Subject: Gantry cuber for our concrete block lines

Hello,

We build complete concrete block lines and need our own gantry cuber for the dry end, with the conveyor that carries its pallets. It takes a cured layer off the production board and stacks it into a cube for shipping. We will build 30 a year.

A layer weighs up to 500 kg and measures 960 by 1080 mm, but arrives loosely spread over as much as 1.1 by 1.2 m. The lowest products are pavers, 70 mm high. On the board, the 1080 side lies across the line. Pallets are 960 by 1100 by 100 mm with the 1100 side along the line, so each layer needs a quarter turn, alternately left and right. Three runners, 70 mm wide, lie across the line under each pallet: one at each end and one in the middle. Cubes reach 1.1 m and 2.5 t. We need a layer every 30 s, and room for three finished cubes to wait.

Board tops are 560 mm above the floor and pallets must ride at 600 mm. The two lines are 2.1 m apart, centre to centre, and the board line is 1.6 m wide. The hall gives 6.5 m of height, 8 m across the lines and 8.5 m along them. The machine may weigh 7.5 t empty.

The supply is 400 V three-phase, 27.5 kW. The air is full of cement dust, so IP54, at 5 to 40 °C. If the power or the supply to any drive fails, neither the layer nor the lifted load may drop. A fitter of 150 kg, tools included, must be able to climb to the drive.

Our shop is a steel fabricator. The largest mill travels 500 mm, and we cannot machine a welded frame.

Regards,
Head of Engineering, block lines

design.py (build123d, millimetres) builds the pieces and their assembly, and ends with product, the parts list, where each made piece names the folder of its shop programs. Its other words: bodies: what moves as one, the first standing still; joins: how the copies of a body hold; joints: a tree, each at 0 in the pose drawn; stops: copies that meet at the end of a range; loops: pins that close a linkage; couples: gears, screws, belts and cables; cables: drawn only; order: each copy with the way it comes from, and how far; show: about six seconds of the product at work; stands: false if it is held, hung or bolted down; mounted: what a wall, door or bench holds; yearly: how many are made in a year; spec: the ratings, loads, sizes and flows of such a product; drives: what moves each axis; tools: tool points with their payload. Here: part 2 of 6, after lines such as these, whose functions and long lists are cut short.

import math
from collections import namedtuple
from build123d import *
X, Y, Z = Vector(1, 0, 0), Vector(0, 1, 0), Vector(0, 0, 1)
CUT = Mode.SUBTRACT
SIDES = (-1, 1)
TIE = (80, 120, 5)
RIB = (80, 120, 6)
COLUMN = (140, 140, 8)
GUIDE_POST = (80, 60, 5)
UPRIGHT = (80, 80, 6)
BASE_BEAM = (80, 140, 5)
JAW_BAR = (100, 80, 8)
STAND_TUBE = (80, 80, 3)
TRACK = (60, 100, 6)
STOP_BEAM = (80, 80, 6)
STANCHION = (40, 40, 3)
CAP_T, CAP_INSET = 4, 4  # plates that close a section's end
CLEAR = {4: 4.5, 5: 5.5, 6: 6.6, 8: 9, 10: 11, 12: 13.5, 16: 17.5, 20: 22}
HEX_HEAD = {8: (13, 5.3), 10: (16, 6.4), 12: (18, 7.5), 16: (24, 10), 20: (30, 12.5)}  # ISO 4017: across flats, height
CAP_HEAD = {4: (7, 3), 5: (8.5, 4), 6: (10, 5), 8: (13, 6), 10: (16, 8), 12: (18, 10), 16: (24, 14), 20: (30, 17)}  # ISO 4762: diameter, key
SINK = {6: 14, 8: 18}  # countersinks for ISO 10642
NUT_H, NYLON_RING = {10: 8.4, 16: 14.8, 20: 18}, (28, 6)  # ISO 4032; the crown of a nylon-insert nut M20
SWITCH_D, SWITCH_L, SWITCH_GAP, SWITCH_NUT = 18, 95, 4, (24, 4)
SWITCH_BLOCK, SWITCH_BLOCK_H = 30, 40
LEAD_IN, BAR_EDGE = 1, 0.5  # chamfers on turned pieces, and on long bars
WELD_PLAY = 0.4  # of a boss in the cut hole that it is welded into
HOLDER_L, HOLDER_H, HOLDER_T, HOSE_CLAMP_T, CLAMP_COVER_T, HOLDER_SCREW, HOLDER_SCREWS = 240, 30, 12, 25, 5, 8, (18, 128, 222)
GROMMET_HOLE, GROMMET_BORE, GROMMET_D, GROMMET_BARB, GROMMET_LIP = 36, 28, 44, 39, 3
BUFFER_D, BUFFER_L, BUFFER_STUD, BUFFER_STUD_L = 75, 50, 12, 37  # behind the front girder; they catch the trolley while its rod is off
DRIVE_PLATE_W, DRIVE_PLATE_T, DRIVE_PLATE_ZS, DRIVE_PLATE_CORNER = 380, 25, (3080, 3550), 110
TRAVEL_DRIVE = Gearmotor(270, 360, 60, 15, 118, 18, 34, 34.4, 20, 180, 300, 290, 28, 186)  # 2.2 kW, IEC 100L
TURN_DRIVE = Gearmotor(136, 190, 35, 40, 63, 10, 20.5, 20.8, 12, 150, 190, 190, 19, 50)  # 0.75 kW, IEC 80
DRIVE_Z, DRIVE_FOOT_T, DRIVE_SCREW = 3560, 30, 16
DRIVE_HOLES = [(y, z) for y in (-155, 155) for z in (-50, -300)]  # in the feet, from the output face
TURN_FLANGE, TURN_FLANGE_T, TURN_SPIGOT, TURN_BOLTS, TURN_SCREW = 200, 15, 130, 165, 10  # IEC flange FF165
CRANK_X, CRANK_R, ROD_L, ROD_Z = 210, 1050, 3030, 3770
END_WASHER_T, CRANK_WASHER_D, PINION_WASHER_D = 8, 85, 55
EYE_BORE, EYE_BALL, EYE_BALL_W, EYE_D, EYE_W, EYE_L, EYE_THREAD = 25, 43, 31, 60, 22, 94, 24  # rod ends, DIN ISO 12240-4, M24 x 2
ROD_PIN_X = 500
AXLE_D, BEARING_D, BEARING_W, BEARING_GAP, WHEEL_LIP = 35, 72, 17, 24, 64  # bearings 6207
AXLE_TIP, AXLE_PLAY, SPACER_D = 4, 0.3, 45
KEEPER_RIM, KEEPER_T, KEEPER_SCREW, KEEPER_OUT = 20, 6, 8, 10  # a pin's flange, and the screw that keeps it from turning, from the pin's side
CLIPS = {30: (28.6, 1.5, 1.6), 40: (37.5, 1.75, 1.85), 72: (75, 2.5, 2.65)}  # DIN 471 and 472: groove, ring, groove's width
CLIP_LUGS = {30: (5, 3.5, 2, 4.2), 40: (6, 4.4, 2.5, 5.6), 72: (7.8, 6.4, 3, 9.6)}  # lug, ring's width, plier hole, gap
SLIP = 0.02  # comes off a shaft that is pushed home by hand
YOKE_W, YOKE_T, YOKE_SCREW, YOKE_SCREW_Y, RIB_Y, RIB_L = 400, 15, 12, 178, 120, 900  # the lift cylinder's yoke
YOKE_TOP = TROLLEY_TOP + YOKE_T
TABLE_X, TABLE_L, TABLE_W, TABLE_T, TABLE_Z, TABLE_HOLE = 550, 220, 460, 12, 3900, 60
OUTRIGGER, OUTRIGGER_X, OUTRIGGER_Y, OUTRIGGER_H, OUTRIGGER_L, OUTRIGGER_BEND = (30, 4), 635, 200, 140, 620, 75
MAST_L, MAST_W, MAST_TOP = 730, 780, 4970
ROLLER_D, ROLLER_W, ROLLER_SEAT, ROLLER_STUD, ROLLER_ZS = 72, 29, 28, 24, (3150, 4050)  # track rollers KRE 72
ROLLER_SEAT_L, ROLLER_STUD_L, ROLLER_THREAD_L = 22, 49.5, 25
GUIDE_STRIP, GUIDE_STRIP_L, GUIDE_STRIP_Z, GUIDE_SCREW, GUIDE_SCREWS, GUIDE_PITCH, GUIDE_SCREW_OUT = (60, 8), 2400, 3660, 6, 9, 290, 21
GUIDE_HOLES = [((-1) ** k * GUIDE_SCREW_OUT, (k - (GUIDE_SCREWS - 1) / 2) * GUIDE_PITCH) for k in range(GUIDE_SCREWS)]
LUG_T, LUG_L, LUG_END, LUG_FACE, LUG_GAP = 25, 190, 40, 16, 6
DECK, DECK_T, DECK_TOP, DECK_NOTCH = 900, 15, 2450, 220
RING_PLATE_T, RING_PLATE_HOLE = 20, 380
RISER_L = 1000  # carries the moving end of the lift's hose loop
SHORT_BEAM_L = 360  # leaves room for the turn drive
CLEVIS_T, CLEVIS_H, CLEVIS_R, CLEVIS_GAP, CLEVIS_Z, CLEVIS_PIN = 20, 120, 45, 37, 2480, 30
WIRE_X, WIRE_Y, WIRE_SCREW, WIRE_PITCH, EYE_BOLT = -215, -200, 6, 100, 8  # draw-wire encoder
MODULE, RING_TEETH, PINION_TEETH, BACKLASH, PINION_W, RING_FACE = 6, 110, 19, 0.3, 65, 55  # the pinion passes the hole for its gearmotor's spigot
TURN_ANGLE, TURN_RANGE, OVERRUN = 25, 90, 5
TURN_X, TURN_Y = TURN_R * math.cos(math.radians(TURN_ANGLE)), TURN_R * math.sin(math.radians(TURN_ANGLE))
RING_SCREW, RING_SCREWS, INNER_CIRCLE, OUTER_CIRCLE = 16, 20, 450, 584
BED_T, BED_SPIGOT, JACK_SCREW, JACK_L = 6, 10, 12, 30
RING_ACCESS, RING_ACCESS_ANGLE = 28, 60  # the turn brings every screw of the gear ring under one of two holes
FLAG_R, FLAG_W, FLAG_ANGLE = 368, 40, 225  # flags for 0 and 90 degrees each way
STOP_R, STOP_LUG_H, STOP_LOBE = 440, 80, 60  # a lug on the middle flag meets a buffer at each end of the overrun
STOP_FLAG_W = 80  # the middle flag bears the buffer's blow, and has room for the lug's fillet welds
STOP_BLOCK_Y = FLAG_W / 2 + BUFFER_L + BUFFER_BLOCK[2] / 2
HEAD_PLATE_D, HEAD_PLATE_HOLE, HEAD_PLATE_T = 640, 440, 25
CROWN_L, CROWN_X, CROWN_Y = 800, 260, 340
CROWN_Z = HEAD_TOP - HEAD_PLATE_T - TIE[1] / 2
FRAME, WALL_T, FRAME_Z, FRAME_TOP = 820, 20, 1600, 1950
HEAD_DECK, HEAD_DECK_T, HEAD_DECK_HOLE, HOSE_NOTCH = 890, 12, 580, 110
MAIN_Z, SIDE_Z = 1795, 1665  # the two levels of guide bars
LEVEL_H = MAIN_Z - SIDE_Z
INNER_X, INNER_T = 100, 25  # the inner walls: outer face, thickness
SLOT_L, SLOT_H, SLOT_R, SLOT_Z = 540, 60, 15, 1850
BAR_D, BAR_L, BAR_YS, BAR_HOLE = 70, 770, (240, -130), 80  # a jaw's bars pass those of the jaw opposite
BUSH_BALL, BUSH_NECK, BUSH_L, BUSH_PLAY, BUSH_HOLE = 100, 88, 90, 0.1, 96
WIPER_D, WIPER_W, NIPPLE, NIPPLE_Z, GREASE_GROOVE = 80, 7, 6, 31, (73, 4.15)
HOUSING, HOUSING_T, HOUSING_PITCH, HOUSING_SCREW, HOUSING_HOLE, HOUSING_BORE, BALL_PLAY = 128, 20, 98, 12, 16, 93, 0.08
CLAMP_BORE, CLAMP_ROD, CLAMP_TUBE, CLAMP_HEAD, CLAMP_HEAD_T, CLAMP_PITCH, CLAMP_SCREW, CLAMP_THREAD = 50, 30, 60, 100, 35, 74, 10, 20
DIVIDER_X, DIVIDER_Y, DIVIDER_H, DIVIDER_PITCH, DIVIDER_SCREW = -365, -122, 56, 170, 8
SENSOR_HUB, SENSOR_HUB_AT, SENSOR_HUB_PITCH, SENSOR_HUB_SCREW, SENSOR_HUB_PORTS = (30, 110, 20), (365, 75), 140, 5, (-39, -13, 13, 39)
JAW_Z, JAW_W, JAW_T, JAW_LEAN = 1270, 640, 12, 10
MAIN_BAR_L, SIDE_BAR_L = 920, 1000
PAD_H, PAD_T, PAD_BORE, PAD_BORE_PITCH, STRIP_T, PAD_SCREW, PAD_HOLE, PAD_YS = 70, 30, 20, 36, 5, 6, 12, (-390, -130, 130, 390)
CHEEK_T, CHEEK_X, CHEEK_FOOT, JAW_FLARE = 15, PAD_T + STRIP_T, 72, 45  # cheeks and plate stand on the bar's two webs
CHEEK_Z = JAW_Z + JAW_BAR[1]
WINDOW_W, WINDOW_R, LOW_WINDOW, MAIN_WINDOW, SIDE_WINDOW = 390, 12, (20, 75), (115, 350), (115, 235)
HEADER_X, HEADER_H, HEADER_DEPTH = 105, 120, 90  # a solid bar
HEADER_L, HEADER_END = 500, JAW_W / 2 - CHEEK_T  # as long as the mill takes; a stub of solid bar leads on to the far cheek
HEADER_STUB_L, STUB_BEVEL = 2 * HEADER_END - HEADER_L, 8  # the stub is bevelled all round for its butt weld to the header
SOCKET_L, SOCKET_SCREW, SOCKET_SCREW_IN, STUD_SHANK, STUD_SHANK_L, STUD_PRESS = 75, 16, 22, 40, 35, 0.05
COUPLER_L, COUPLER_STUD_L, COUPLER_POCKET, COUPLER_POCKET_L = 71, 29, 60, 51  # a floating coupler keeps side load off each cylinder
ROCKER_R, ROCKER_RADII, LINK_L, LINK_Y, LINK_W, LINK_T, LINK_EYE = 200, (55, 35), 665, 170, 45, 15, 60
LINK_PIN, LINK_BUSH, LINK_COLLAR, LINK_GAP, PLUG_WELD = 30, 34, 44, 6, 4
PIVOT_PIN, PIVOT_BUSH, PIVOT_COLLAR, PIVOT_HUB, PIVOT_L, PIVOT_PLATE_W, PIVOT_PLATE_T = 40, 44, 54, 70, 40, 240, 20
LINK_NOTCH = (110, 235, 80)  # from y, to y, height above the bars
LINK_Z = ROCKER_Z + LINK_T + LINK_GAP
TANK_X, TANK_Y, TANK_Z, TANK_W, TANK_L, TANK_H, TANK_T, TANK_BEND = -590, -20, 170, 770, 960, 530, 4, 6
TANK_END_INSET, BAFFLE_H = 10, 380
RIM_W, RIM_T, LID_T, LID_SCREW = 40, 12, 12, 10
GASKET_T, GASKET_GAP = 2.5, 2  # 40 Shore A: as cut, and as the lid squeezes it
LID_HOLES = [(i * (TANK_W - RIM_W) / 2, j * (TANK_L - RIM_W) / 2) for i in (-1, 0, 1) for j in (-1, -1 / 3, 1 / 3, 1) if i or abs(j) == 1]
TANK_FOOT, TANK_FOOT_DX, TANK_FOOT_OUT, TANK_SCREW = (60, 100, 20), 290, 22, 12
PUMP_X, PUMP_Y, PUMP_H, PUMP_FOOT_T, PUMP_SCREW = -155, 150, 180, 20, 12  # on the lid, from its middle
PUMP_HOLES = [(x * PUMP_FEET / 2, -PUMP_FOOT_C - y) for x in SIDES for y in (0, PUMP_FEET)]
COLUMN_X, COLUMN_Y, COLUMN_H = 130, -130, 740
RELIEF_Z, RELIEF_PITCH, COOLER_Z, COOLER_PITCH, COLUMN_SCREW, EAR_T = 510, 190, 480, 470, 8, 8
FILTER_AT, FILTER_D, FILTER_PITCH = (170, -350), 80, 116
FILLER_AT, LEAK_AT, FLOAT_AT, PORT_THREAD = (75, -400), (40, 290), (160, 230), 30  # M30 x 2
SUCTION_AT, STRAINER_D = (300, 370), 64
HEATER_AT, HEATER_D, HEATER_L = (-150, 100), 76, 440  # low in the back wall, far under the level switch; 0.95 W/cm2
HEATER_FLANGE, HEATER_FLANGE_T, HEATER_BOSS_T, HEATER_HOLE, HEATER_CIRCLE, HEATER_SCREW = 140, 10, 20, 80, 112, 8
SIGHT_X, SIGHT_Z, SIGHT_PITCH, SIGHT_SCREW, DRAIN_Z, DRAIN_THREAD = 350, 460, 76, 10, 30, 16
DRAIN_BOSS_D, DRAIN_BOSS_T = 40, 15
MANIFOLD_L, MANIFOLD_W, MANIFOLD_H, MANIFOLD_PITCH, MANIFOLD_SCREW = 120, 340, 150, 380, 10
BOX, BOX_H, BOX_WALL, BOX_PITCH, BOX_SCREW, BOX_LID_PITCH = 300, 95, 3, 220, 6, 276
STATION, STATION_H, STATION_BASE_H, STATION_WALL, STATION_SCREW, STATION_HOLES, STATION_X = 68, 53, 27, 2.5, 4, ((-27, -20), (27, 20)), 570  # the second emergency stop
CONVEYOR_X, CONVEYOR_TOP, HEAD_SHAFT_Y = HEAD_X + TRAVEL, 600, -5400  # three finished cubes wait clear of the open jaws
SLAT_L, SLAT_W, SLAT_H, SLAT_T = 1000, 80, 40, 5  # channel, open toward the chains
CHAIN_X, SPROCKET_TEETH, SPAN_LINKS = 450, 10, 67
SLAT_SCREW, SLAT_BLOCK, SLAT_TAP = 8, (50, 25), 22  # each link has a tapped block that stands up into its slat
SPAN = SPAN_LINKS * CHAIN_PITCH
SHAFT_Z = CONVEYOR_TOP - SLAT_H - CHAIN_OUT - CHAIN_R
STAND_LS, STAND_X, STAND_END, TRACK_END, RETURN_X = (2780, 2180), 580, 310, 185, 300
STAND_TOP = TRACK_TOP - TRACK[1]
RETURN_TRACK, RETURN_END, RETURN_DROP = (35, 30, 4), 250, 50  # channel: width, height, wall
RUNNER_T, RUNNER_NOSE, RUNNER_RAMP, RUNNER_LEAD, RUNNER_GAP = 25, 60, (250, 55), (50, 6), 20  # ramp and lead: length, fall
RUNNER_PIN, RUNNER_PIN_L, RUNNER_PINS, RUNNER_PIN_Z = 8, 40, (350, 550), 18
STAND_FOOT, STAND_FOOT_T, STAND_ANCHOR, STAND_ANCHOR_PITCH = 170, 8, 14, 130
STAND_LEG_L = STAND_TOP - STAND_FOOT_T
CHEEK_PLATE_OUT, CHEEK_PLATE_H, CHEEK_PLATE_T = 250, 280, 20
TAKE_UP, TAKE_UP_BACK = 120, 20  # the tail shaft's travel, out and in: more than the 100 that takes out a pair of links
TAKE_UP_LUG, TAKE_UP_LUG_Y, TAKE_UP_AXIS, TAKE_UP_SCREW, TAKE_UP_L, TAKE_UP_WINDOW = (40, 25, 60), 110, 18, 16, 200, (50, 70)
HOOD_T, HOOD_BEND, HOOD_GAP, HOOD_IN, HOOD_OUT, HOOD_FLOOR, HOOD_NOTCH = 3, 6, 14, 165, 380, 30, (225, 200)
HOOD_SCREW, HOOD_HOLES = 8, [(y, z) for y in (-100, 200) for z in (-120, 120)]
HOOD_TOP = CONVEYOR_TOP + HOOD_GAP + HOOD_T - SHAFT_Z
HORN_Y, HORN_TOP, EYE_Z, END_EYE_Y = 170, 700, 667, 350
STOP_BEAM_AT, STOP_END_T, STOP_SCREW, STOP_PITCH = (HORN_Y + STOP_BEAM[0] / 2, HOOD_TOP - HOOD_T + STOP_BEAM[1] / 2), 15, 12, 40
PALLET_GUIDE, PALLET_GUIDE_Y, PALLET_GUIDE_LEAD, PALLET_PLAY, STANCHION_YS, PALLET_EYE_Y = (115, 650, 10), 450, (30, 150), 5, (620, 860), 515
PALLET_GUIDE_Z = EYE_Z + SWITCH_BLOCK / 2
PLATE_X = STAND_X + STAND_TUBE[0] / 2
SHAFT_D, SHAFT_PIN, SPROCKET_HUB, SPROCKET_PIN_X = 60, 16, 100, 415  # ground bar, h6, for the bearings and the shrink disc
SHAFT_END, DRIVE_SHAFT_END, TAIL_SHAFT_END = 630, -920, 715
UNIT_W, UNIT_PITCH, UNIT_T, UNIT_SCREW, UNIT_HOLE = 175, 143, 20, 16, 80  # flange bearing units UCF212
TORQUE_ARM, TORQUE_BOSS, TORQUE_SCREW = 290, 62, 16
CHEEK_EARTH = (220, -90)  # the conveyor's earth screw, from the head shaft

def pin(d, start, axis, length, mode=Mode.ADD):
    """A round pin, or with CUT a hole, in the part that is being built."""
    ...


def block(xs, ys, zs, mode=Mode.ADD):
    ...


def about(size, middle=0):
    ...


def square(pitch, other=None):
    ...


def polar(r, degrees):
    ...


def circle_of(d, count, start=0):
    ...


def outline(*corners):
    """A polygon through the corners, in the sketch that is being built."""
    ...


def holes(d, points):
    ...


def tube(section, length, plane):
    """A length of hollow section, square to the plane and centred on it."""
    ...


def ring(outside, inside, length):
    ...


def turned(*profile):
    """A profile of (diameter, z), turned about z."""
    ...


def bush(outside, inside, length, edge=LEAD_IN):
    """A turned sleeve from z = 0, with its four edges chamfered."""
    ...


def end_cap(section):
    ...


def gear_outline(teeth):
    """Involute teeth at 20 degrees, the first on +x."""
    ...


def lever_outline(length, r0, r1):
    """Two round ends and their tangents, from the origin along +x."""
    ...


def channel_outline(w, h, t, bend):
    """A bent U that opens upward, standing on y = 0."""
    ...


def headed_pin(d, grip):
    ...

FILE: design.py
def make_yoke_rib():
    with BuildPart() as rib:
        add(tube(RIB, RIB_L, Plane.YZ))
        for x in about(WIRE_PITCH, WIRE_X):
            pin(WIRE_SCREW, (x, -RIB[0] / 2, 0), Y, RIB[2], CUT)
    return rib.part


def make_table_leg():
    return tube(GUIDE_POST, TABLE_Z - YOKE_TOP, Plane.XY)


def make_valve_table():
    with BuildPart() as table:
        with BuildSketch():
            RectangleRounded(TABLE_L, TABLE_W, TABLE_T)
            holes(TABLE_HOLE, [(ROD_PIN_X - TABLE_X, 0)])  # for the rod end's nut
            holes(MANIFOLD_SCREW, [(0, y) for y in about(MANIFOLD_PITCH)])
        extrude(amount=TABLE_T)
    return table.part


def make_outrigger():
    d, wall = OUTRIGGER
    with BuildPart() as outrigger:
        with BuildLine(Plane.YZ) as path:
            FilletPolyline((0, 0), (0, OUTRIGGER_H), (OUTRIGGER_L, OUTRIGGER_H), radius=OUTRIGGER_BEND)
        with BuildSketch():
            Circle(d / 2)
            Circle(d / 2 - wall, mode=CUT)
        sweep(path=path.line)
    return outrigger.part


def make_outrigger_cap():
    with BuildPart() as cap:
        with BuildSketch():
            Circle(OUTRIGGER[0] / 2)
        extrude(amount=CAP_T)
    return cap.part


# ======== Mast ========


def make_upright():
    """Its outer faces are +x and +y."""
    with BuildPart() as upright:
        add(tube(UPRIGHT, MAST_TOP - DECK_TOP, Plane.XY))
        for out in (X, Y):
            for side, z in GUIDE_HOLES:
                pin(GUIDE_SCREW, out * UPRIGHT[0] / 2 + Z.cross(out) * side + Z * (GUIDE_STRIP_Z + z - (MAST_TOP + DECK_TOP) / 2), -out, UPRIGHT[2], CUT)
    return upright.part


def make_guide_strip():
    with BuildPart() as strip:
        with BuildSketch():
            Rectangle(GUIDE_STRIP[0], GUIDE_STRIP_L)
        extrude(amount=-GUIDE_STRIP[1])
        with Locations(*GUIDE_HOLES):
            CounterSinkHole(CLEAR[GUIDE_SCREW] / 2, SINK[GUIDE_SCREW] / 2, counter_sink_angle=90)
    return strip.part


def make_upright_cap():
    return end_cap(UPRIGHT)


def make_mast_front_tie():
    return tube(UPRIGHT, MAST_L - 2 * UPRIGHT[0], Plane.YZ)


def make_mast_side_tie():
    return tube(UPRIGHT, MAST_W - 2 * UPRIGHT[1], Plane.XZ)


def make_mast_short_tie():
    return tube(UPRIGHT, SHORT_BEAM_L, Plane.XZ)


def make_hose_riser():
    return ring(OUTRIGGER[0], OUTRIGGER[0] - 2 * OUTRIGGER[1], RISER_L + HOLDER_H)


def make_mast_deck():
    with BuildPart() as deck:
        with BuildSketch():
            RectangleRounded(DECK, DECK, DECK_T)
            RectangleRounded(MAST_L - 2 * UPRIGHT[0], MAST_W - 2 * UPRIGHT[1], DECK_T, mode=CUT)
            with Locations((TURN_X, TURN_Y)):
                Rectangle(DECK_NOTCH, DECK_NOTCH, mode=CUT)
        extrude(amount=-DECK_T)
    return deck.part


def make_base_front_beam():
    return tube(BASE_BEAM, MAST_L, Plane.YZ)


def make_base_side_beam():
    return tube(BASE_BEAM, MAST_W - 2 * BASE_BEAM[0], Plane.XZ)


def make_base_short_beam():
    return tube(BASE_BEAM, SHORT_BEAM_L, Plane.XZ)


def make_ring_plate():
    with BuildPart() as plate:
        with BuildSketch():
            RectangleRounded(MAST_L, MAST_W, RING_PLATE_T / 2)
            with Locations(*[Rot(Z=FLAG_ANGLE + way * (TURN_RANGE + OVERRUN)) * Pos(STOP_R, way * STOP_BLOCK_Y) for way in SIDES]):
                Circle(STOP_LOBE)
            with Locations((TURN_X, TURN_Y)):
                Circle(DECK_NOTCH / 2)
                holes(TURN_SPIGOT + WELD_PLAY, [(0, 0)])
                holes(TURN_SCREW, circle_of(TURN_BOLTS, 4, TURN_ANGLE + 45))
            holes(RING_PLATE_HOLE, [(0, 0)])
            holes(CLEAR[RING_SCREW], circle_of(INNER_CIRCLE, RING_SCREWS))
            holes(JACK_SCREW, circle_of(INNER_CIRCLE, 4, 45))
            holes(RING_ACCESS, circle_of(OUTER_CIRCLE, 2, RING_ACCESS_ANGLE))
            holes(SWITCH_D + 2, [polar(FLAG_R, FLAG_ANGLE)])  # for the turn switch's cable
            holes(EYE_BOLT, [(WIRE_X, WIRE_Y)])
        extrude(amount=-RING_PLATE_T)
    return plate.part


def make_clevis_plate():
    half, top = MAST_L / 2 - BASE_BEAM[0], DECK_TOP - DECK_T - CLEVIS_Z
    with BuildPart() as plate:
        with BuildSketch(Plane.XZ):
            outline((-half, top - CLEVIS_H), (half, top - CLEVIS_H), (half, top), (2 * CLEVIS_R, top), (CLEVIS_R, CLEVIS_R), (-CLEVIS_R, CLEVIS_R), (-2 * CLEVIS_R, top), (-half, top))
            holes(CLEVIS_PIN + AXLE_PLAY, [(0, 0)])
            holes(KEEPER_SCREW, [(CLEVIS_PIN / 2 + KEEPER_OUT, 0)])
        extrude(amount=CLEVIS_T / 2, both=True)
    return plate.part


def make_clevis_pin():
    return headed_pin(CLEVIS_PIN, CLEVIS_GAP + 2 * CLEVIS_T)


def make_switch_block():
    with BuildPart() as holder:
        with BuildSketch():
            Rectangle(SWITCH_BLOCK, SWITCH_BLOCK)
            holes(SWITCH_D, [(0, 0)])
        extrude(amount=SWITCH_BLOCK_H)
    return holder.part


def make_pinion():
    with BuildPart() as pinion:
        extrude(gear_outline(PINION_TEETH), amount=PINION_W, dir=Z)
        add(bush(MODULE * (PINION_TEETH + 3), TURN_DRIVE.shaft_d, PINION_W), mode=Mode.INTERSECT)
        block((0, TURN_DRIVE.keyway), about(TURN_DRIVE.key_w), (0, PINION_W), CUT)
    return pinion.part


def make_pinion_washer():
    return ring(PINION_WASHER_D, CLEAR[TURN_DRIVE.tap], END_WASHER_T)


# ======== Head ========


def make_head_plate():
    with BuildPart() as plate:
        with BuildSketch():
            Circle(HEAD_PLATE_D / 2)
            with PolarLocations(FLAG_R - FLAG_W / 2, 2, FLAG_ANGLE - TURN_RANGE, 4 * TURN_RANGE):
                Rectangle(2 * FLAG_W, FLAG_W)
            with Locations(Rot(Z=FLAG_ANGLE)):
                Rectangle(STOP_R + FLAG_W / 2 + CAP_INSET, STOP_FLAG_W, align=(Align.MIN, Align.CENTER))
            holes(HEAD_PLATE_HOLE, [(0, 0)])
            holes(RING_SCREW, circle_of(OUTER_CIRCLE, RING_SCREWS))
            holes(JACK_SCREW, circle_of(OUTER_CIRCLE, 4, 45))
        extrude(amount=-HEAD_PLATE_T)
    return plate.part


def make_stop_lug():
    with BuildPart() as lug:
        with BuildSketch():
            Rectangle(FLAG_W, FLAG_W)
        extrude(amount=STOP_LUG_H)
    return lug.part


def make_crown_beam():
    return tube(TIE, CROWN_L, Plane.YZ)


def make_crown_tie():
    return tube(TIE, 2 * CROWN_Y - TIE[0], Plane.XZ)


def make_crown_post():
    return tube(GUIDE_POST, CROWN_Z - TIE[1] / 2 - FRAME_TOP - HEAD_DECK_T, Plane.XY)


def make_head_deck():
    with BuildPart() as deck:
        with BuildSketch():
            RectangleRounded(HEAD_DECK, HEAD_DECK, HEAD_DECK_T)
            RectangleRounded(HEAD_DECK_HOLE, HEAD_DECK_HOLE, 2 * HEAD_DECK_T, mode=CUT)
            with PolarLocations(HEAD_DECK / 2, 4):
                Rectangle(HEAD_DECK - FRAME, HOSE_NOTCH, mode=CUT)
            holes(DIVIDER_SCREW, [(DIVIDER_X, y) for y in about(DIVIDER_PITCH, DIVIDER_Y)])
            holes(SENSOR_HUB_SCREW, [(SENSOR_HUB_AT[0], y) for y in about(SENSOR_HUB_PITCH, SENSOR_HUB_AT[1])])
        extrude(amount=HEAD_DECK_T)
    return deck.part


def guide_holes():
    """The ways for two bushes and a cylinder, in the sketch of a wall."""
    with Locations(*[(y, 0) for y in BAR_YS]):
        holes(BUSH_HOLE, [(0, 0)])
        holes(HOUSING_SCREW, square(HOUSING_PITCH))
    holes(CLAMP_TUBE + 2, [(0, 0)])


def make_main_wall():
    low, high = FRAME_Z - MAIN_Z, FRAME_TOP - MAIN_Z
    with BuildPart() as wall:
        with BuildSketch(Plane.YZ):
            with Locations((0, (low + high) / 2)):
                Rectangle(FRAME, high - low)
            with Locations((LINK_NOTCH[0], LINK_NOTCH[2])):
                Rectangle(LINK_NOTCH[1] - LINK_NOTCH[0], high, align=Align.MIN, mode=CUT)
            guide_holes()
            holes(CLAMP_SCREW, square(CLAMP_PITCH))
        extrude(amount=-WALL_T)
    return wall.part


def make_side_wall():
    """Built upside down, like all of the side clamp's guide."""
    low, high = SIDE_Z - FRAME_TOP, SIDE_Z - FRAME_Z
    with BuildPart() as wall:
        with BuildSketch(Plane.YZ):
            with Locations((0, (low + high) / 2)):
                Rectangle(FRAME - 2 * WALL_T, high - low)
            with Locations((0, SIDE_Z - SLOT_Z)):
                RectangleRounded(SLOT_L, SLOT_H, SLOT_R, mode=CUT)
            guide_holes()
            holes(CLAMP_SCREW, square(CLAMP_PITCH))
        extrude(amount=-WALL_T)
    return wall.part


def make_inner_wall():
    with BuildPart() as wall:
        with BuildSketch(Plane.YZ):
            Rectangle(FRAME - 2 * WALL_T, LEVEL_H)
            guide_holes()
            holes(BAR_HOLE, [(-y, 0) for y in BAR_YS])
        extrude(amount=-INNER_T)
    return wall.part


def make_pivot_plate():
    with BuildPart() as plate:
        with BuildSketch():
            Rectangle(2 * (INNER_X - INNER_T), PIVOT_PLATE_W)
            holes(PIVOT_PIN + WELD_PLAY, [(0, 0)])
        extrude(amount=-PIVOT_PLATE_T)
    return plate.part


def make_bush_housing():
    """One half of a seat; the ball's middle lies in its face at z = 0."""
    with BuildPart() as housing:
        with BuildSketch():
            RectangleRounded(HOUSING, HOUSING, HOUSING_T / 2)
            holes(HOUSING_HOLE, square(HOUSING_PITCH))
            holes(HOUSING_BORE, [(0, 0)])
        extrude(amount=-HOUSING_T)
        Sphere((BUSH_BALL + BALL_PLAY) / 2, mode=CUT)
    return housing.part


def make_guide_bush():
    half, (groove, width) = BUSH_L / 2, GREASE_GROOVE
    with BuildPart() as sleeve:
        with BuildSketch(Plane.XZ):
            Circle(BUSH_BALL / 2)
            Rectangle(BUSH_NECK, BUSH_L)
            Rectangle(BUSH_BALL, BUSH_L, align=(Align.MIN, Align.CENTER), mode=Mode.INTERSECT)
            Rectangle(BAR_D + BUSH_PLAY, BUSH_L, mode=CUT)
            with Locations((0, -half), (0, half)):
                Rectangle(WIPER_D, 2 * WIPER_W, mode=CUT)
            with Locations((0, NIPPLE_Z)):
                Rectangle(groove, width, mode=CUT)
        revolve(axis=Axis.Z)
        chamfer([edge for end in (0, -1) for edge in sleeve.edges().group_by(Axis.Z)[end]], BAR_EDGE)
        pin(NIPPLE, (0, 0, NIPPLE_Z), Y, BUSH_BALL, CUT)
    return sleeve.part


def make_guide_bar():
    with BuildPart() as bar:
        with BuildSketch():
            Circle(BAR_D / 2)
        extrude(amount=-BAR_L)
        chamfer(bar.edges().filter_by(GeomType.CIRCLE), BAR_EDGE)
        pin(SOCKET_SCREW, (0, -BAR_D, -SOCKET_SCREW_IN), Y, 2 * BAR_D, CUT)
    return bar.part


def make_rocker():
    middle, end = ROCKER_RADII
    with BuildPart() as rocker:
        with BuildSketch():
            add(lever_outline(ROCKER_R, middle, end))
            mirror(about=Plane.YZ)
            holes(PIVOT_HUB + WELD_PLAY, [(0, 0)])
            holes(LINK_PIN + WELD_PLAY, [(x, 0) for x in about(2 * ROCKER_R)])
        extrude(amount=LINK_T)
    return rocker.part


def make_rocker_hub():
    return bush(PIVOT_HUB, PIVOT_BUSH, PIVOT_L)


def make_link():
    with BuildPart() as link:
        with BuildSketch():
            with Locations((LINK_L / 2, 0)):
                Rectangle(LINK_L - LINK_W, LINK_W)
            holes(LINK_EYE + WELD_PLAY, [(0, 0), (LINK_L, 0)])
        extrude(amount=LINK_T)
    return link.part


def make_link_eye():
    return bush(LINK_EYE, LINK_BUSH, LINK_T)


def stud(size, shank, shank_l, collar_d, collar, seat):
    """Its shank is fixed below z = 0; a bush turns above the collar, under a circlip."""
    d, c, (groove, _, width) = size - SLIP, 2 * LEAD_IN, CLIPS[size]
    clip = collar + seat + AXLE_PLAY
    tip = clip + LINK_GAP
    return turned((0, -shank_l), (shank - c, -shank_l), (shank, LEAD_IN - shank_l), (shank, 0), (collar_d, 0), (collar_d, collar), (d, collar),
                  (d, clip), (groove, clip), (groove, clip + width), (d, clip + width), (d, tip - LEAD_IN), (d - c, tip), (0, tip))


def make_pivot_stud():
    return stud(PIVOT_PIN, PIVOT_PIN, PIVOT_PLATE_T - PLUG_WELD, PIVOT_COLLAR, LINK_GAP, PIVOT_L)


def make_rocker_stud():
    return stud(LINK_PIN, LINK_PIN, LINK_T - PLUG_WELD, LINK_COLLAR, LINK_GAP, LINK_T)


def make_jaw_stud():
    return stud(LINK_PIN, STUD_SHANK + STUD_PRESS, STUD_SHANK_L, PIVOT_COLLAR, LINK_Z - HEADER_H / 2, LINK_T)


# ======== Jaws ========


def jaw_bar(length):
    with BuildPart() as bar:
        add(tube(JAW_BAR, length, Plane.XZ))
        for y in PAD_YS:
            pin(PAD_SCREW, (-JAW_BAR[0] / 2, y, 0), X, JAW_BAR[2], CUT)
    return bar.part


def make_main_jaw_bar():
    return jaw_bar(MAIN_BAR_L)


def make_side_jaw_bar():
    return jaw_bar(SIDE_BAR_L)


def jaw_cheek(level):
    high = level + HEADER_H / 2 - CHEEK_Z
    with BuildPart() as cheek:
        with BuildSketch(Plane.XZ):
            outline((0, 0), (CHEEK_FOOT, 0), (CHEEK_FOOT + high * math.tan(math.radians(JAW_LEAN)), high), (0, high))
        extrude(amount=CHEEK_T / 2, both=True)
    return cheek.part


def make_main_cheek():
    return jaw_cheek(MAIN_Z)


def make_side_cheek():
    return jaw_cheek(SIDE_Z)


def jaw_plate(level, window):
    with BuildPart() as plate:
        with BuildSketch(Plane.YZ):
            Rectangle(JAW_W, level + HEADER_H / 2 - CHEEK_Z + LINK_GAP, align=(Align.CENTER, Align.MIN))
            Trapezoid(JAW_W + 2 * JAW_FLARE, JAW_FLARE, 45, align=(Align.CENTER, Align.MIN))
            for low, high in (LOW_WINDOW, window):
                with Locations((0, (low + high) / 2)):
                    RectangleRounded(WINDOW_W, high - low, WINDOW_R, mode=CUT)
        extrude(amount=JAW_T)
    return plate.part


def make_main_jaw_plate():
    return jaw_plate(MAIN_Z, MAIN_WINDOW)


def make_side_jaw_plate():
    return jaw_plate(SIDE_Z, SIDE_WINDOW)


def make_jaw_header():
    face, top, seat = -HEADER_DEPTH / 2, HEADER_H / 2, BAR_D + 2 * SLIP
    with BuildPart() as header:
        block(about(HEADER_DEPTH), (HEADER_END - HEADER_L, HEADER_END), about(HEADER_H))
        for y in BAR_YS:
            pin(seat, (face, y, 0), X, SOCKET_L, CUT)
        pin(STUD_SHANK, (0, LINK_Y, top), -Z, STUD_SHANK_L + 2 * LEAD_IN, CUT)
        mouths = header.faces().sort_by(Axis.X)[0].inner_wires() + header.faces().sort_by(Axis.Z)[-1].inner_wires()
        chamfer(mouths.edges(), LEAD_IN)
        for y in BAR_YS:
            pin(CLEAR[SOCKET_SCREW], (face + SOCKET_L - SOCKET_SCREW_IN, y, 0), Z, top, CUT)
        pin(COUPLER_POCKET, (face, 0, 0), X, COUPLER_POCKET_L, CUT)
        pin(CLAMP_THREAD, (face, 0, 0), X, HEADER_DEPTH, CUT)
    return header.part


def make_header_stub():
    with BuildPart() as stub:
        Box(HEADER_DEPTH, HEADER_STUB_L, HEADER_H)
        chamfer(stub.faces().sort_by(Axis.Y)[-1].edges(), STUB_BEVEL)
    return stub.part


def pad(length):
    with BuildPart() as rubber:
        with BuildSketch(Plane.XZ):
            Rectangle(PAD_T, PAD_H, align=(Align.MIN, Align.CENTER))
            holes(PAD_BORE, [(PAD_T / 2, z) for z in about(PAD_BORE_PITCH)])
        extrude(amount=length / 2, both=True)
        for y in PAD_YS:
            pin(PAD_HOLE, (0, y, 0), X, PAD_T, CUT)
    return rubber.part


def make_pad():
    return pad(MAIN_BAR_L)


def make_side_pad():
    return pad(SIDE_BAR_L)


def pad_strip(length):
    with BuildPart() as strip:
        with BuildSketch(Plane.YZ):
            Rectangle(length, PAD_H)
            holes(CLEAR[PAD_SCREW], [(y, 0) for y in PAD_YS])
        extrude(amount=STRIP_T)
    return strip.part


def make_pad_strip():
    return pad_strip(MAIN_BAR_L)


def make_side_pad_strip():
    return pad_strip(SIDE_BAR_L)


# ======== Oil tank ========


def make_tank_shell():
    with BuildPart() as shell:
        with BuildSketch(Plane.XZ):
            add(channel_outline(TANK_W, TANK_H, TANK_T, TANK_BEND))
        extrude(amount=TANK_L / 2, both=True)
    return shell.part


def tank_wall(height, hole, points):
    with BuildPart() as wall:
        with BuildSketch(Plane.XZ) as sketch:
            Rectangle(TANK_W - 2 * TANK_T, height, align=(Align.CENTER, Align.MIN))
            fillet(sketch.vertices().group_by(Axis.Y)[0], TANK_BEND)
            holes(hole, points)
        extrude(amount=TANK_T / 2, both=True)
    return wall.part


def make_tank_front():
    return tank_wall(TANK_H - TANK_T, CLEAR[SIGHT_SCREW], [(SIGHT_X, z) for z in about(SIGHT_PITCH, SIGHT_Z)])


def make_tank_back():
    with BuildPart() as back:
        add(tank_wall(TANK_H - TANK_T, DRAIN_THREAD, [(0, DRAIN_Z)]))
        pin(HEATER_HOLE, (HEATER_AT[0], -TANK_T, HEATER_AT[1]), Y, 2 * TANK_T, CUT)
    return back.part


def make_heater_boss():
    with BuildPart() as boss:
        add(ring(HEATER_FLANGE, HEATER_HOLE, HEATER_BOSS_T))
        with PolarLocations(HEATER_CIRCLE / 2, 4, 45):
            Hole(HEATER_SCREW / 2)
    return boss.part


def make_drain_boss():
    return ring(DRAIN_BOSS_D, DRAIN_THREAD, DRAIN_BOSS_T)


def make_tank_baffle():
    return tank_wall(BAFFLE_H, 2 * RIM_W, [(x, 2 * RIM_W) for x in about(TANK_W / 2)])


def make_tank_foot():
    w, length, t = TANK_FOOT
    with BuildPart() as foot:
        with BuildSketch():
            with Locations((0, TANK_FOOT_OUT - length / 2)):
                Rectangle(w, length)
            holes(CLEAR[TANK_SCREW], [(0, 0)])
        extrude(amount=-t)
    return foot.part


def tank_frame(thickness, hole):
    with BuildPart() as frame:
        with BuildSketch():
            RectangleRounded(TANK_W, TANK_L, TANK_T)
            RectangleRounded(TANK_W - 2 * RIM_W, TANK_L - 2 * RIM_W, RIM_T, mode=CUT)
            holes(hole, LID_HOLES)
        extrude(amount=thickness)
    return frame.part


def make_tank_rim():
    return tank_frame(RIM_T, LID_SCREW)


def make_tank_gasket():
    return tank_frame(GASKET_T, CLEAR[LID_SCREW])


def make_tank_lid():
    with BuildPart() as lid:
        with BuildSketch():
            RectangleRounded(TANK_W, TANK_L, TANK_T)
            holes(CLEAR[LID_SCREW], LID_HOLES)
            holes(PUMP_SCREW, [(PUMP_X + x, PUMP_Y + y) for x, y in PUMP_HOLES])
            holes(PORT_THREAD, [FILLER_AT, LEAK_AT, FLOAT_AT])
            for spot, d in ((FILTER_AT, FILTER_D), (SUCTION_AT, STRAINER_D)):
                with Locations(spot):
                    holes(d + 2, [(0, 0)])
                    holes(COLUMN_SCREW, [(0, y) for y in about(FILTER_PITCH)])
        extrude(amount=-LID_T)
    return lid.part


def make_valve_column():
    with BuildPart() as column:
        add(tube(COLUMN, COLUMN_H, Plane.XY))
        for way, middle, pitch in ((-1, RELIEF_Z, RELIEF_PITCH), (1, COOLER_Z, COOLER_PITCH)):
            for z in about(pitch, middle - COLUMN_H / 2):
                pin(COLUMN_SCREW, (way * COLUMN[0] / 2, 0, z), -way * X, COLUMN[2], CUT)
    return column.part


def make_column_cap():
    return end_cap(COLUMN)


# ======== Slat conveyor ========


def channel(section, length):
    """Along x, with its back on z = 0."""
    w, h, wall = section
    with BuildPart() as part:
        with BuildSketch(Plane.YZ):
            Rectangle(w, h, align=(Align.CENTER, Align.MIN))
            with Locations((0, wall)):
                Rectangle(w - 2 * wall, h, align=(Align.CENTER, Align.MIN), mode=CUT)
        extrude(amount=length / 2, both=True)
    return part.part


def make_slat():
    with BuildPart() as slat:
        add(channel((SLAT_W, SLAT_H, SLAT_T), SLAT_L))
        with Locations(*[Plane((x, 0, 0), z_dir=-Z) for x in about(2 * CHAIN_X)]):
            CounterSinkHole(CLEAR[SLAT_SCREW] / 2, SINK[SLAT_SCREW] / 2, counter_sink_angle=90)
    return slat.part


def make_stand_leg():
    return tube(STAND_TUBE, STAND_LEG_L, Plane.XY)


def make_stand_cap():
    return end_cap(STAND_TUBE)


def make_stand_foot():
    with BuildPart() as foot:
        with BuildSketch():
            RectangleRounded(STAND_FOOT, STAND_FOOT, STAND_FOOT_T)
            holes(STAND_ANCHOR, square(STAND_ANCHOR_PITCH))
        extrude(amount=STAND_FOOT_T)
    return foot.part


def make_stand_rail():
    return tube(STAND_TUBE, STAND_LS[1] - 2 * STAND_TUBE[1], Plane.XZ)


def make_long_stand_rail():
    return tube(STAND_TUBE, STAND_LS[0] - 2 * STAND_TUBE[1], Plane.XZ)


def make_stand_tie():
    return tube(STAND_TUBE, 2 * STAND_X - STAND_TUBE[0], Plane.YZ)


def make_chain_track():
    return tube(TRACK, SPAN - 2 * TRACK_END, Plane.XZ)


def make_return_track():
    w = RETURN_TRACK[0]
    with BuildPart() as track:
        add(channel(RETURN_TRACK, SPAN - 2 * RETURN_END))
        for x in (way * (SPAN / 2 - y) for way in SIDES for y in RUNNER_PINS):
            pin(RUNNER_PIN, (x, -w / 2, RUNNER_PIN_Z), Y, w, CUT)
    return track.part


def make_return_runner():
    """From its nose near a shaft at y = 0 to the conveyor's middle, where it is free to grow."""
    (ramp, fall), (lead, drop), floor = RUNNER_RAMP, RUNNER_LEAD, RETURN_TRACK[2]
    end, low = (SPAN - RUNNER_GAP) / 2, RETURN_DROP - fall - RUNNER_T
    with BuildPart() as runner:
        with BuildSketch(Plane.YZ):
            outline((RUNNER_NOSE, low), (RETURN_END - RUNNER_GAP, floor), (end, floor), (end, RETURN_DROP - drop), (end - lead, RETURN_DROP),
                    (RUNNER_NOSE + ramp, RETURN_DROP), (RUNNER_NOSE, RETURN_DROP - fall))
            holes(RUNNER_PIN, [(y, RUNNER_PIN_Z) for y in RUNNER_PINS])
        extrude(amount=RUNNER_T / 2, both=True)
    return runner.part


def cheek_outline(way, high, *top):
    """Square round the bearing; the corners of its top lead back from the stand's leg, which lies toward way."""
    half, far = CHEEK_PLATE_H / 2, STAND_END + STAND_TUBE[1]
    with BuildSketch() as sketch:
        outline(*[(way * y, z) for y, z in ((-CHEEK_PLATE_OUT, -half), (far, -half), (far, high), *top, (-CHEEK_PLATE_OUT, half))])
        fillet(sketch.vertices(), CHEEK_PLATE_T / 2)
        holes(HOOD_SCREW, [(-way * y, z) for y, z in HOOD_HOLES])
    return sketch.sketch


def make_head_cheek():
    with BuildPart() as plate:
        with BuildSketch(Plane.YZ):
            add(cheek_outline(1, HORN_TOP - SHAFT_Z, (HORN_Y, HORN_TOP - SHAFT_Z), (HORN_Y, CHEEK_PLATE_H / 2)))
            holes(SWITCH_D, [(END_EYE_Y, EYE_Z - SHAFT_Z)])
            holes(CLEAR[STOP_SCREW], [(y, STOP_BEAM_AT[1]) for y in about(STOP_PITCH, STOP_BEAM_AT[0])])
            holes(UNIT_HOLE, [(0, 0)])
            holes(CLEAR[UNIT_SCREW], square(UNIT_PITCH))
            holes(TORQUE_SCREW, [(TORQUE_ARM, 0)])
            holes(BOX_SCREW, [CHEEK_EARTH])
        extrude(amount=CHEEK_PLATE_T / 2, both=True)
    return plate.part


def make_tail_cheek():
    travel = TAKE_UP + TAKE_UP_BACK
    with BuildPart() as plate:
        with BuildSketch(Plane.YZ):
            add(cheek_outline(-1, STAND_TOP - SHAFT_Z, (HORN_Y, CHEEK_PLATE_H / 2)))
            with Locations((travel / 2 - TAKE_UP_BACK, 0)):
                SlotCenterToCenter(travel, UNIT_HOLE, mode=CUT)
                with Locations(*[(0, z) for z in about(UNIT_PITCH)]):
                    SlotCenterToCenter(travel + UNIT_PITCH, CLEAR[UNIT_SCREW], mode=CUT)
            with Locations((-TAKE_UP_LUG_Y - TAKE_UP_LUG[1] - CAP_INSET, 0)):
                RectangleRounded(*TAKE_UP_WINDOW, CHEEK_PLATE_T / 2, align=(Align.MAX, Align.CENTER), mode=CUT)  # for a spanner on the lock nut
        extrude(amount=CHEEK_PLATE_T / 2, both=True)
    return plate.part


def make_take_up_lug():
    h, t, w = TAKE_UP_LUG
    with BuildPart() as lug:
        with BuildSketch():
            with Locations((h / 2 - TAKE_UP_AXIS, 0)):
                Rectangle(h, w)
            holes(TAKE_UP_SCREW, [(0, 0)])
        extrude(amount=-t)
    return lug.part

def hood_outline():
    """From the shaft, outward and up."""
    with BuildSketch() as sketch:
        outline((-HOOD_IN, HOOD_FLOOR - SHAFT_Z), (HOOD_OUT, HOOD_FLOOR - SHAFT_Z), (HOOD_OUT, HOOD_TOP), (-HOOD_IN, HOOD_TOP))
        fillet(sketch.vertices().group_by(Axis.X)[-1].sort_by(Axis.Y)[-1], HOOD_BEND + HOOD_T)
    return sketch.sketch


def make_hood():
    with BuildPart() as hood:
        with BuildSketch(Plane.YZ):
            add(hood_outline())
            with Locations((HOOD_OUT - HOOD_T, HOOD_TOP - HOOD_T)):
                RectangleRounded(2 * HOOD_OUT, 2 * CONVEYOR_TOP, HOOD_BEND, align=Align.MAX, mode=CUT)
        extrude(amount=PLATE_X + CHEEK_PLATE_T, both=True)
    return hood.part


def make_hood_side():
    with BuildPart() as side:
        with BuildSketch(Plane.YZ):
            add(hood_outline())
            with Locations((HOOD_NOTCH[0], 0)):
                Rectangle(2 * HOOD_OUT, HOOD_NOTCH[1], align=(Align.MAX, Align.CENTER), mode=CUT)
            holes(CLEAR[HOOD_SCREW], HOOD_HOLES)
        extrude(amount=HOOD_T / 2, both=True)
    return side.part


def make_stop_beam():
    with BuildPart() as beam:
        add(tube(STOP_BEAM, 2 * (PLATE_X - STOP_END_T), Plane.YZ))
        for x, y in STATION_HOLES:
            pin(STATION_SCREW, (STATION_X + x, y, STOP_BEAM[1] / 2), -Z, STOP_BEAM[2], CUT)
    return beam.part


def make_stop_beam_end():
    with BuildPart() as plate:
        with BuildSketch():
            RectangleRounded(*STOP_BEAM[:2], STOP_BEAM[2])
            holes(STOP_SCREW, [(x, 0) for x in about(STOP_PITCH)])
        extrude(amount=-STOP_END_T)
    return plate.part


def make_stanchion():
    return tube(STANCHION, PALLET_GUIDE_Z - STAND_TOP, Plane.XY)


def make_pallet_guide():
    (w, length, t), (splay, lead) = PALLET_GUIDE, PALLET_GUIDE_LEAD
    with BuildPart() as guide:
        with BuildSketch():
            outline((0, 0), (w, 0), (w, length), (splay, length), (0, length - lead))
        extrude(amount=t / 2, both=True)
    return guide.part


def conveyor_shaft(start, end):
    with BuildPart() as shaft:
        with BuildSketch(Plane.YZ.offset(start)):
            Circle(SHAFT_D / 2)
        extrude(amount=end - start)
        chamfer(shaft.edges().filter_by(GeomType.CIRCLE), BAR_EDGE)
        for x in about(2 * SPROCKET_PIN_X):
            pin(SHAFT_PIN, (x, 0, -SHAFT_D), Z, 2 * SHAFT_D, CUT)
    return shaft.part


def make_head_shaft():
    return conveyor_shaft(DRIVE_SHAFT_END, SHAFT_END)


def make_tail_shaft():
    return conveyor_shaft(-TAIL_SHAFT_END, TAIL_SHAFT_END)


# ======== Bought parts, to their catalogue sizes ========


def hexagon(across, start, axis, length, mode=Mode.ADD):
    extrude(Plane(start, z_dir=axis) * Face(Wire.make_polygon(circle_of(across / math.cos(math.pi / 6), 6))), amount=length, dir=axis, mode=mode)


def make_hex_bolt(d, length):
    with BuildPart() as bolt:
        hexagon(HEX_HEAD[d][0], (0, 0, 0), Z, HEX_HEAD[d][1])
        pin(d, (0, 0, 0), -Z, length)
    return bolt.part


def make_flange_bolt(length):
    """DIN 6921, M12."""
    with BuildPart() as bolt:
        add(turned((0, 0), (26.6, 0), (26.6, 1.8), (16, 3.5), (0, 3.5)))
        hexagon(16, (0, 0, 0), Z, 11.5)
        pin(HOUSING_SCREW, (0, 0, 0), -Z, length)
    return bolt.part


def make_grease_nipple():
    with BuildPart() as nipple:
        add(turned((0, -5.5), (NIPPLE, -5.5), (NIPPLE, 3), (4.9, 4.4), (4.9, 5.8), (6.5, 6.8), (6.5, 7.9), (3.2, 10.5), (0, 10.5)))
        hexagon(7, (0, 0, 0), Z, 3)
    return nipple.part


def make_cap_screw(d, length):
    with BuildPart() as screw:
        pin(CAP_HEAD[d][0], (0, 0, 0), Z, d)
        hexagon(CAP_HEAD[d][1], (0, 0, d), -Z, 0.55 * d, CUT)
        pin(d, (0, 0, 0), -Z, length)
    return screw.part


def make_sunk_screw(d, length):
    with BuildPart() as screw:
        add(turned((0, 0), (2.24 * d, 0), (d, -0.62 * d), (d, -length), (0, -length)))
        hexagon(0.6 * d, (0, 0, 0), -Z, 0.4 * d, CUT)
    return screw.part


def make_set_screw(d, length):
    with BuildPart() as screw:
        pin(d, (0, 0, 0), -Z, length)
        hexagon(d / 2, (0, 0, 0), -Z, d / 2, CUT)
    return screw.part


def make_nut(d, across, height):
    with BuildPart() as nut:
        hexagon(across, (0, 0, 0), Z, height)
        Hole(d / 2)
    return nut.part


def make_nylon_insert_nut(d):
    with BuildPart() as nut:
        hexagon(HEX_HEAD[d][0], (0, 0, 0), Z, NUT_H[d])
        pin(NYLON_RING[0], (0, 0, NUT_H[d]), Z, NYLON_RING[1])
        Hole(d / 2)
    return nut.part


def make_spring_pin(d, length):
    """ISO 8752; its slot lies in the line of the load."""
    with BuildPart() as tube_pin:
        add(bush(d, 0.625 * d, length, d / 16))
        block(about(2), (-d, 0), (0, length), CUT)
    return tube_pin.part


def make_grommet(panel):
    """Pushed in from +z until its tapered lip springs out under the panel."""
    half, end = panel / 2, panel / 2 + GROMMET_LIP
    return turned((GROMMET_BORE, -end), (GROMMET_HOLE - 2, -end), (GROMMET_BARB, -half), (GROMMET_HOLE, -half), (GROMMET_HOLE, half), (GROMMET_D, half), (GROMMET_D, end), (GROMMET_BORE, end))


def make_shaft_circlip(d):
    (groove, thickness, _), (lug, width, hole, gap) = CLIPS[d], CLIP_LUGS[d]
    r, across = groove / 2, gap / 2 + hole
    with BuildPart() as clip:
        with BuildSketch() as flat:
            with Locations((0, 0.2 * width)):
                Circle(r + 0.8 * width)
            with Locations((-across, -0.6 * r), (across, -0.6 * r)):
                Rectangle(2 * hole, r + lug, align=(Align.CENTER, Align.MAX))
            Circle(r + lug, mode=Mode.INTERSECT)
            Circle(r, mode=CUT)
            Rectangle(gap, r + 2 * lug, align=(Align.CENTER, Align.MAX), mode=CUT)
            fillet(flat.vertices(), 0.15 * width)
            holes(hole, [(way * across, -math.sqrt((r + lug - hole) ** 2 - across**2)) for way in SIDES])
        extrude(amount=thickness)
    return clip.part


def make_bore_circlip(d):
    (groove, thickness, _), (lug, width, hole, gap) = CLIPS[d], CLIP_LUGS[d]
    r, across = groove / 2, gap / 2 + hole
    turn = math.asin(across / (r - lug + hole))
    with BuildPart() as clip:
        with BuildSketch() as flat:
            Circle(r + width)
            holes(2 * (r - 0.8 * width), [(0, -0.2 * width)])
            with Locations(Rot(Z=math.degrees(turn)) * Pos(-gap / 4, -r)):
                Rectangle(2 * hole + gap / 2, 2 * lug)
            mirror(about=Plane.YZ)
            Circle(r, mode=Mode.INTERSECT)
            Rectangle(gap, 2 * r, align=(Align.CENTER, Align.MAX), mode=CUT)
            fillet(flat.vertices(), 0.2 * width)
            holes(hole, [(way * across, -across / math.tan(turn)) for way in SIDES])
        extrude(amount=thickness)
    return clip.part


def make_bearing_inner_ring():
    return turned((AXLE_D, 0), (47, 0), (47, 4), (56, 4), (56, 13), (47, 13), (47, BEARING_W), (AXLE_D, BEARING_W))


def make_bearing_outer_ring():
    return turned((48, 0.5), (62, 0.5), (62, 0), (BEARING_D, 0), (BEARING_D, BEARING_W), (62, BEARING_W), (62, 16.5), (48, 16.5), (48, 13.03), (56.06, 13.03), (56.06, 3.97), (48, 3.97))


def make_buffer():
    with BuildPart() as buffer:
        pin(BUFFER_D, (0, 0, 0), Z, BUFFER_L)
        fillet(buffer.edges().sort_by(Axis.Z)[-1], 8)
        pin(BUFFER_STUD, (0, 0, 0), -Z, BUFFER_STUD_L)
    return buffer.part


def make_rod_end():
    with BuildPart() as eye:
        pin(EYE_D, (0, 0, -EYE_W / 2), Z, EYE_W)
        pin(EYE_THREAD, (EYE_D / 2 - 6, 0, 0), X, EYE_L - EYE_D / 2 + 6)
        Sphere(EYE_BALL / 2 + 0.03, mode=CUT)
    return eye.part


def make_rod_end_ball():
    with BuildPart() as ball:
        Sphere(EYE_BALL / 2)
        Box(EYE_D, EYE_D, EYE_BALL_W, mode=Mode.INTERSECT)
        Hole(EYE_BORE / 2)
    return ball.part


def make_roller_stud():
    seat, tip = LUG_FACE + ROLLER_SEAT_L, LUG_FACE + ROLLER_STUD_L
    with BuildPart() as roller_stud:
        add(turned((0, -15), (44, -15), (44, -11), (36, -11), (36, 11), (44, 11), (44, LUG_FACE), (ROLLER_SEAT - SLIP, LUG_FACE), (ROLLER_SEAT - SLIP, seat), (ROLLER_STUD, seat), (ROLLER_STUD, tip), (0, tip)))
        hexagon(14, (0, 0, -15), Z, 8, CUT)
    return roller_stud.part


def make_guide_roller():
    w = ROLLER_W / 2
    return turned((45, -w), (ROLLER_D - 2, -w), (ROLLER_D, 1 - w), (ROLLER_D, w - 1), (ROLLER_D - 2, w), (45, w), (45, 10.95), (36.06, 10.95), (36.06, -10.95), (45, -10.95))


def make_switch():
    """Senses at z = 0; its cable leaves at the top."""
    with BuildPart() as switch:
        pin(SWITCH_D, (0, 0, 0), Z, SWITCH_L - 15)
        pin(12, (0, 0, 0), Z, SWITCH_L)
    return switch.part


# ---- Gearmotors: the output points to +z from the face at z = 0, the terminal box stands on +x


def gear_room(g):
    """The case's inside: the output shaft's bore, the wheels' room and the input bore."""
    seat, room = g.shaft_d + 15, g.case_d - 24
    return turned((0, 10), (seat + 0.06, 10), (seat + 0.06, -0.3 * g.case_l), (room, -0.3 * g.case_l), (room, 40 - g.case_l), (room - 50, 14 - g.case_l), (g.rotor_shaft + 2, 14 - g.case_l), (g.rotor_shaft + 2, -g.case_l), (0, -g.case_l))


def make_travel_gear_case():
    g, foot = TRAVEL_DRIVE, DRIVE_PLATE_T - CRANK_X
    with BuildPart() as case:
        add(turned((0, 0), (150, 0), (160, -25), (g.case_d - 40, -35), (g.case_d, -70), (g.case_d, 50 - g.case_l), (g.case_d - 20, 20 - g.case_l), (g.motor_d + 30, -g.case_l), (0, -g.case_l)))
        block((foot, 0), about(g.case_d - 40), (-60, 45 - g.case_l))
        block((foot, foot + DRIVE_FOOT_T), about(DRIVE_PLATE_W - 20), (-20, 30 - g.case_l))
        for angle in (-66, -22, 22, 66):  # ribs
            with Locations(Rot(Z=angle) * Pos(g.case_d / 2, 0, -g.case_l / 2 - 10)):
                Box(16, 12, g.case_l - 130)
        hexagon(22, (*polar(g.case_d / 2 - 4, -44), -110), Vector(polar(1, -44)), 16)  # oil plug
        add(gear_room(g), mode=CUT)
        for y, z in DRIVE_HOLES:
            pin(CLEAR[DRIVE_SCREW], (foot, y, z), X, DRIVE_FOOT_T, CUT)
    return case.part


def make_turn_gear_case():
    g = TURN_DRIVE
    with BuildPart() as case:
        add(turned((0, 4), (TURN_SPIGOT, 4), (TURN_SPIGOT, 0), (TURN_FLANGE, 0), (TURN_FLANGE, -TURN_FLANGE_T), (g.case_d - 20, -TURN_FLANGE_T), (g.case_d - 20, -40), (g.case_d, -50),
                   (g.case_d, 15 - g.case_l), (g.motor_d - 5, 12 - g.case_l), (g.motor_d - 5, -g.case_l), (0, -g.case_l)))
        add(gear_room(g), mode=CUT)
        with PolarLocations(TURN_BOLTS / 2, 4, 45):
            Hole(CLEAR[TURN_SCREW] / 2)
    return case.part


def make_output_shaft(g):
    seat, wheel, face, tip = g.shaft_d + 15, g.case_d - 40, -0.3 * g.case_l - 0.05, g.collar_l + g.shaft_l
    with BuildPart() as shaft:
        add(turned((0, tip), (g.shaft_d - 3, tip), (g.shaft_d - SLIP, tip - 1.5), (g.shaft_d - SLIP, g.collar_l), (seat, g.collar_l), (seat, face), (wheel, face), (wheel, -0.5 * g.case_l), (0, -0.5 * g.case_l)))
        block((0, g.key_top), about(g.key_w - SLIP), (g.collar_l + 5, tip - 5))
        pin(g.tap, (0, 0, tip), -Z, 2.5 * g.tap, CUT)
        pin(g.rotor_shaft + 0.5, (0, 0, -0.5 * g.case_l), Z, 16, CUT)  # the motor's pinion
    return shaft.part


def make_stator(g):
    """Finned frame with its laminations, end shields and terminal box."""
    d, front, back = g.motor_d, -g.case_l, -g.case_l - g.motor_l
    with BuildPart() as stator:
        with BuildSketch(Plane.XY.offset(back + 15)):
            Circle(0.44 * d)
            with PolarLocations(0.46 * d, 24):
                Rectangle(0.08 * d, 0.025 * d)
        extrude(amount=g.motor_l - 30)
        pin(0.98 * d, (0, 0, front), -Z, 15)
        pin(0.98 * d, (0, 0, back), Z, 15)
        block((0.4 * d, 0.5 * d + 45), about(0.55 * d), about(0.55 * d, front - 0.5 * d))
        block((0.5 * d + 45, 0.5 * d + 52), about(0.58 * d), about(0.58 * d, front - 0.5 * d))
        hexagon(27, (0.5 * d + 22, 0.275 * d, front - 0.5 * d), Y, 22)  # cable gland
        pin(0.5 * d + 1, (0, 0, front - 25), -Z, g.motor_l - 50, CUT)
        pin(g.rotor_shaft + 0.06, (0, 0, front), -Z, g.motor_l, CUT)
    return stator.part


def make_rotor(g, tip, brake=True):
    """Shaft, cage and fan; with a brake, its disc and the encoder's stub too."""
    d, back = g.motor_d, -g.case_l - g.motor_l
    fan = back - (0.42 * g.cowl_l if brake else 20)
    with BuildPart() as rotor:
        pin(g.rotor_shaft, (0, 0, tip), -Z, tip - fan + 0.2 * d)
        pin(0.5 * d, (0, 0, back + 25.05), Z, g.motor_l - 50.1)
        with Locations((0, 0, fan - 0.1 * d)):
            with PolarLocations(0.2 * d, 7):
                Box(0.4 * d, 3, 0.2 * d)
        if brake:
            pin(0.6 * d, (0, 0, back - 0.2), -Z, 9.6)
            pin(10, (0, 0, fan), -Z, 0.2 * d + 30)
    return rotor.part


def make_brake(g):
    """Spring-applied: the magnet body and its armature plate, on the rear end shield."""
    d, back, end = g.motor_d, -g.case_l - g.motor_l, -g.case_l - g.motor_l - 0.35 * g.cowl_l
    return turned((0.64 * d, back), (0.76 * d, back), (0.76 * d, end), (g.rotor_shaft + 4, end), (g.rotor_shaft + 4, back - 10), (0.64 * d, back - 10))


def make_encoder(g):
    """58 mm, hollow shaft, held by the cowl's grille."""
    end = -g.case_l - g.motor_l - g.cowl_l + 2
    length = 0.58 * g.cowl_l - 0.2 * g.motor_d - 12
    return turned((0, end), (58, end), (58, end + length), (10.06, end + length), (10.06, end + length - 25), (0, end + length - 25))
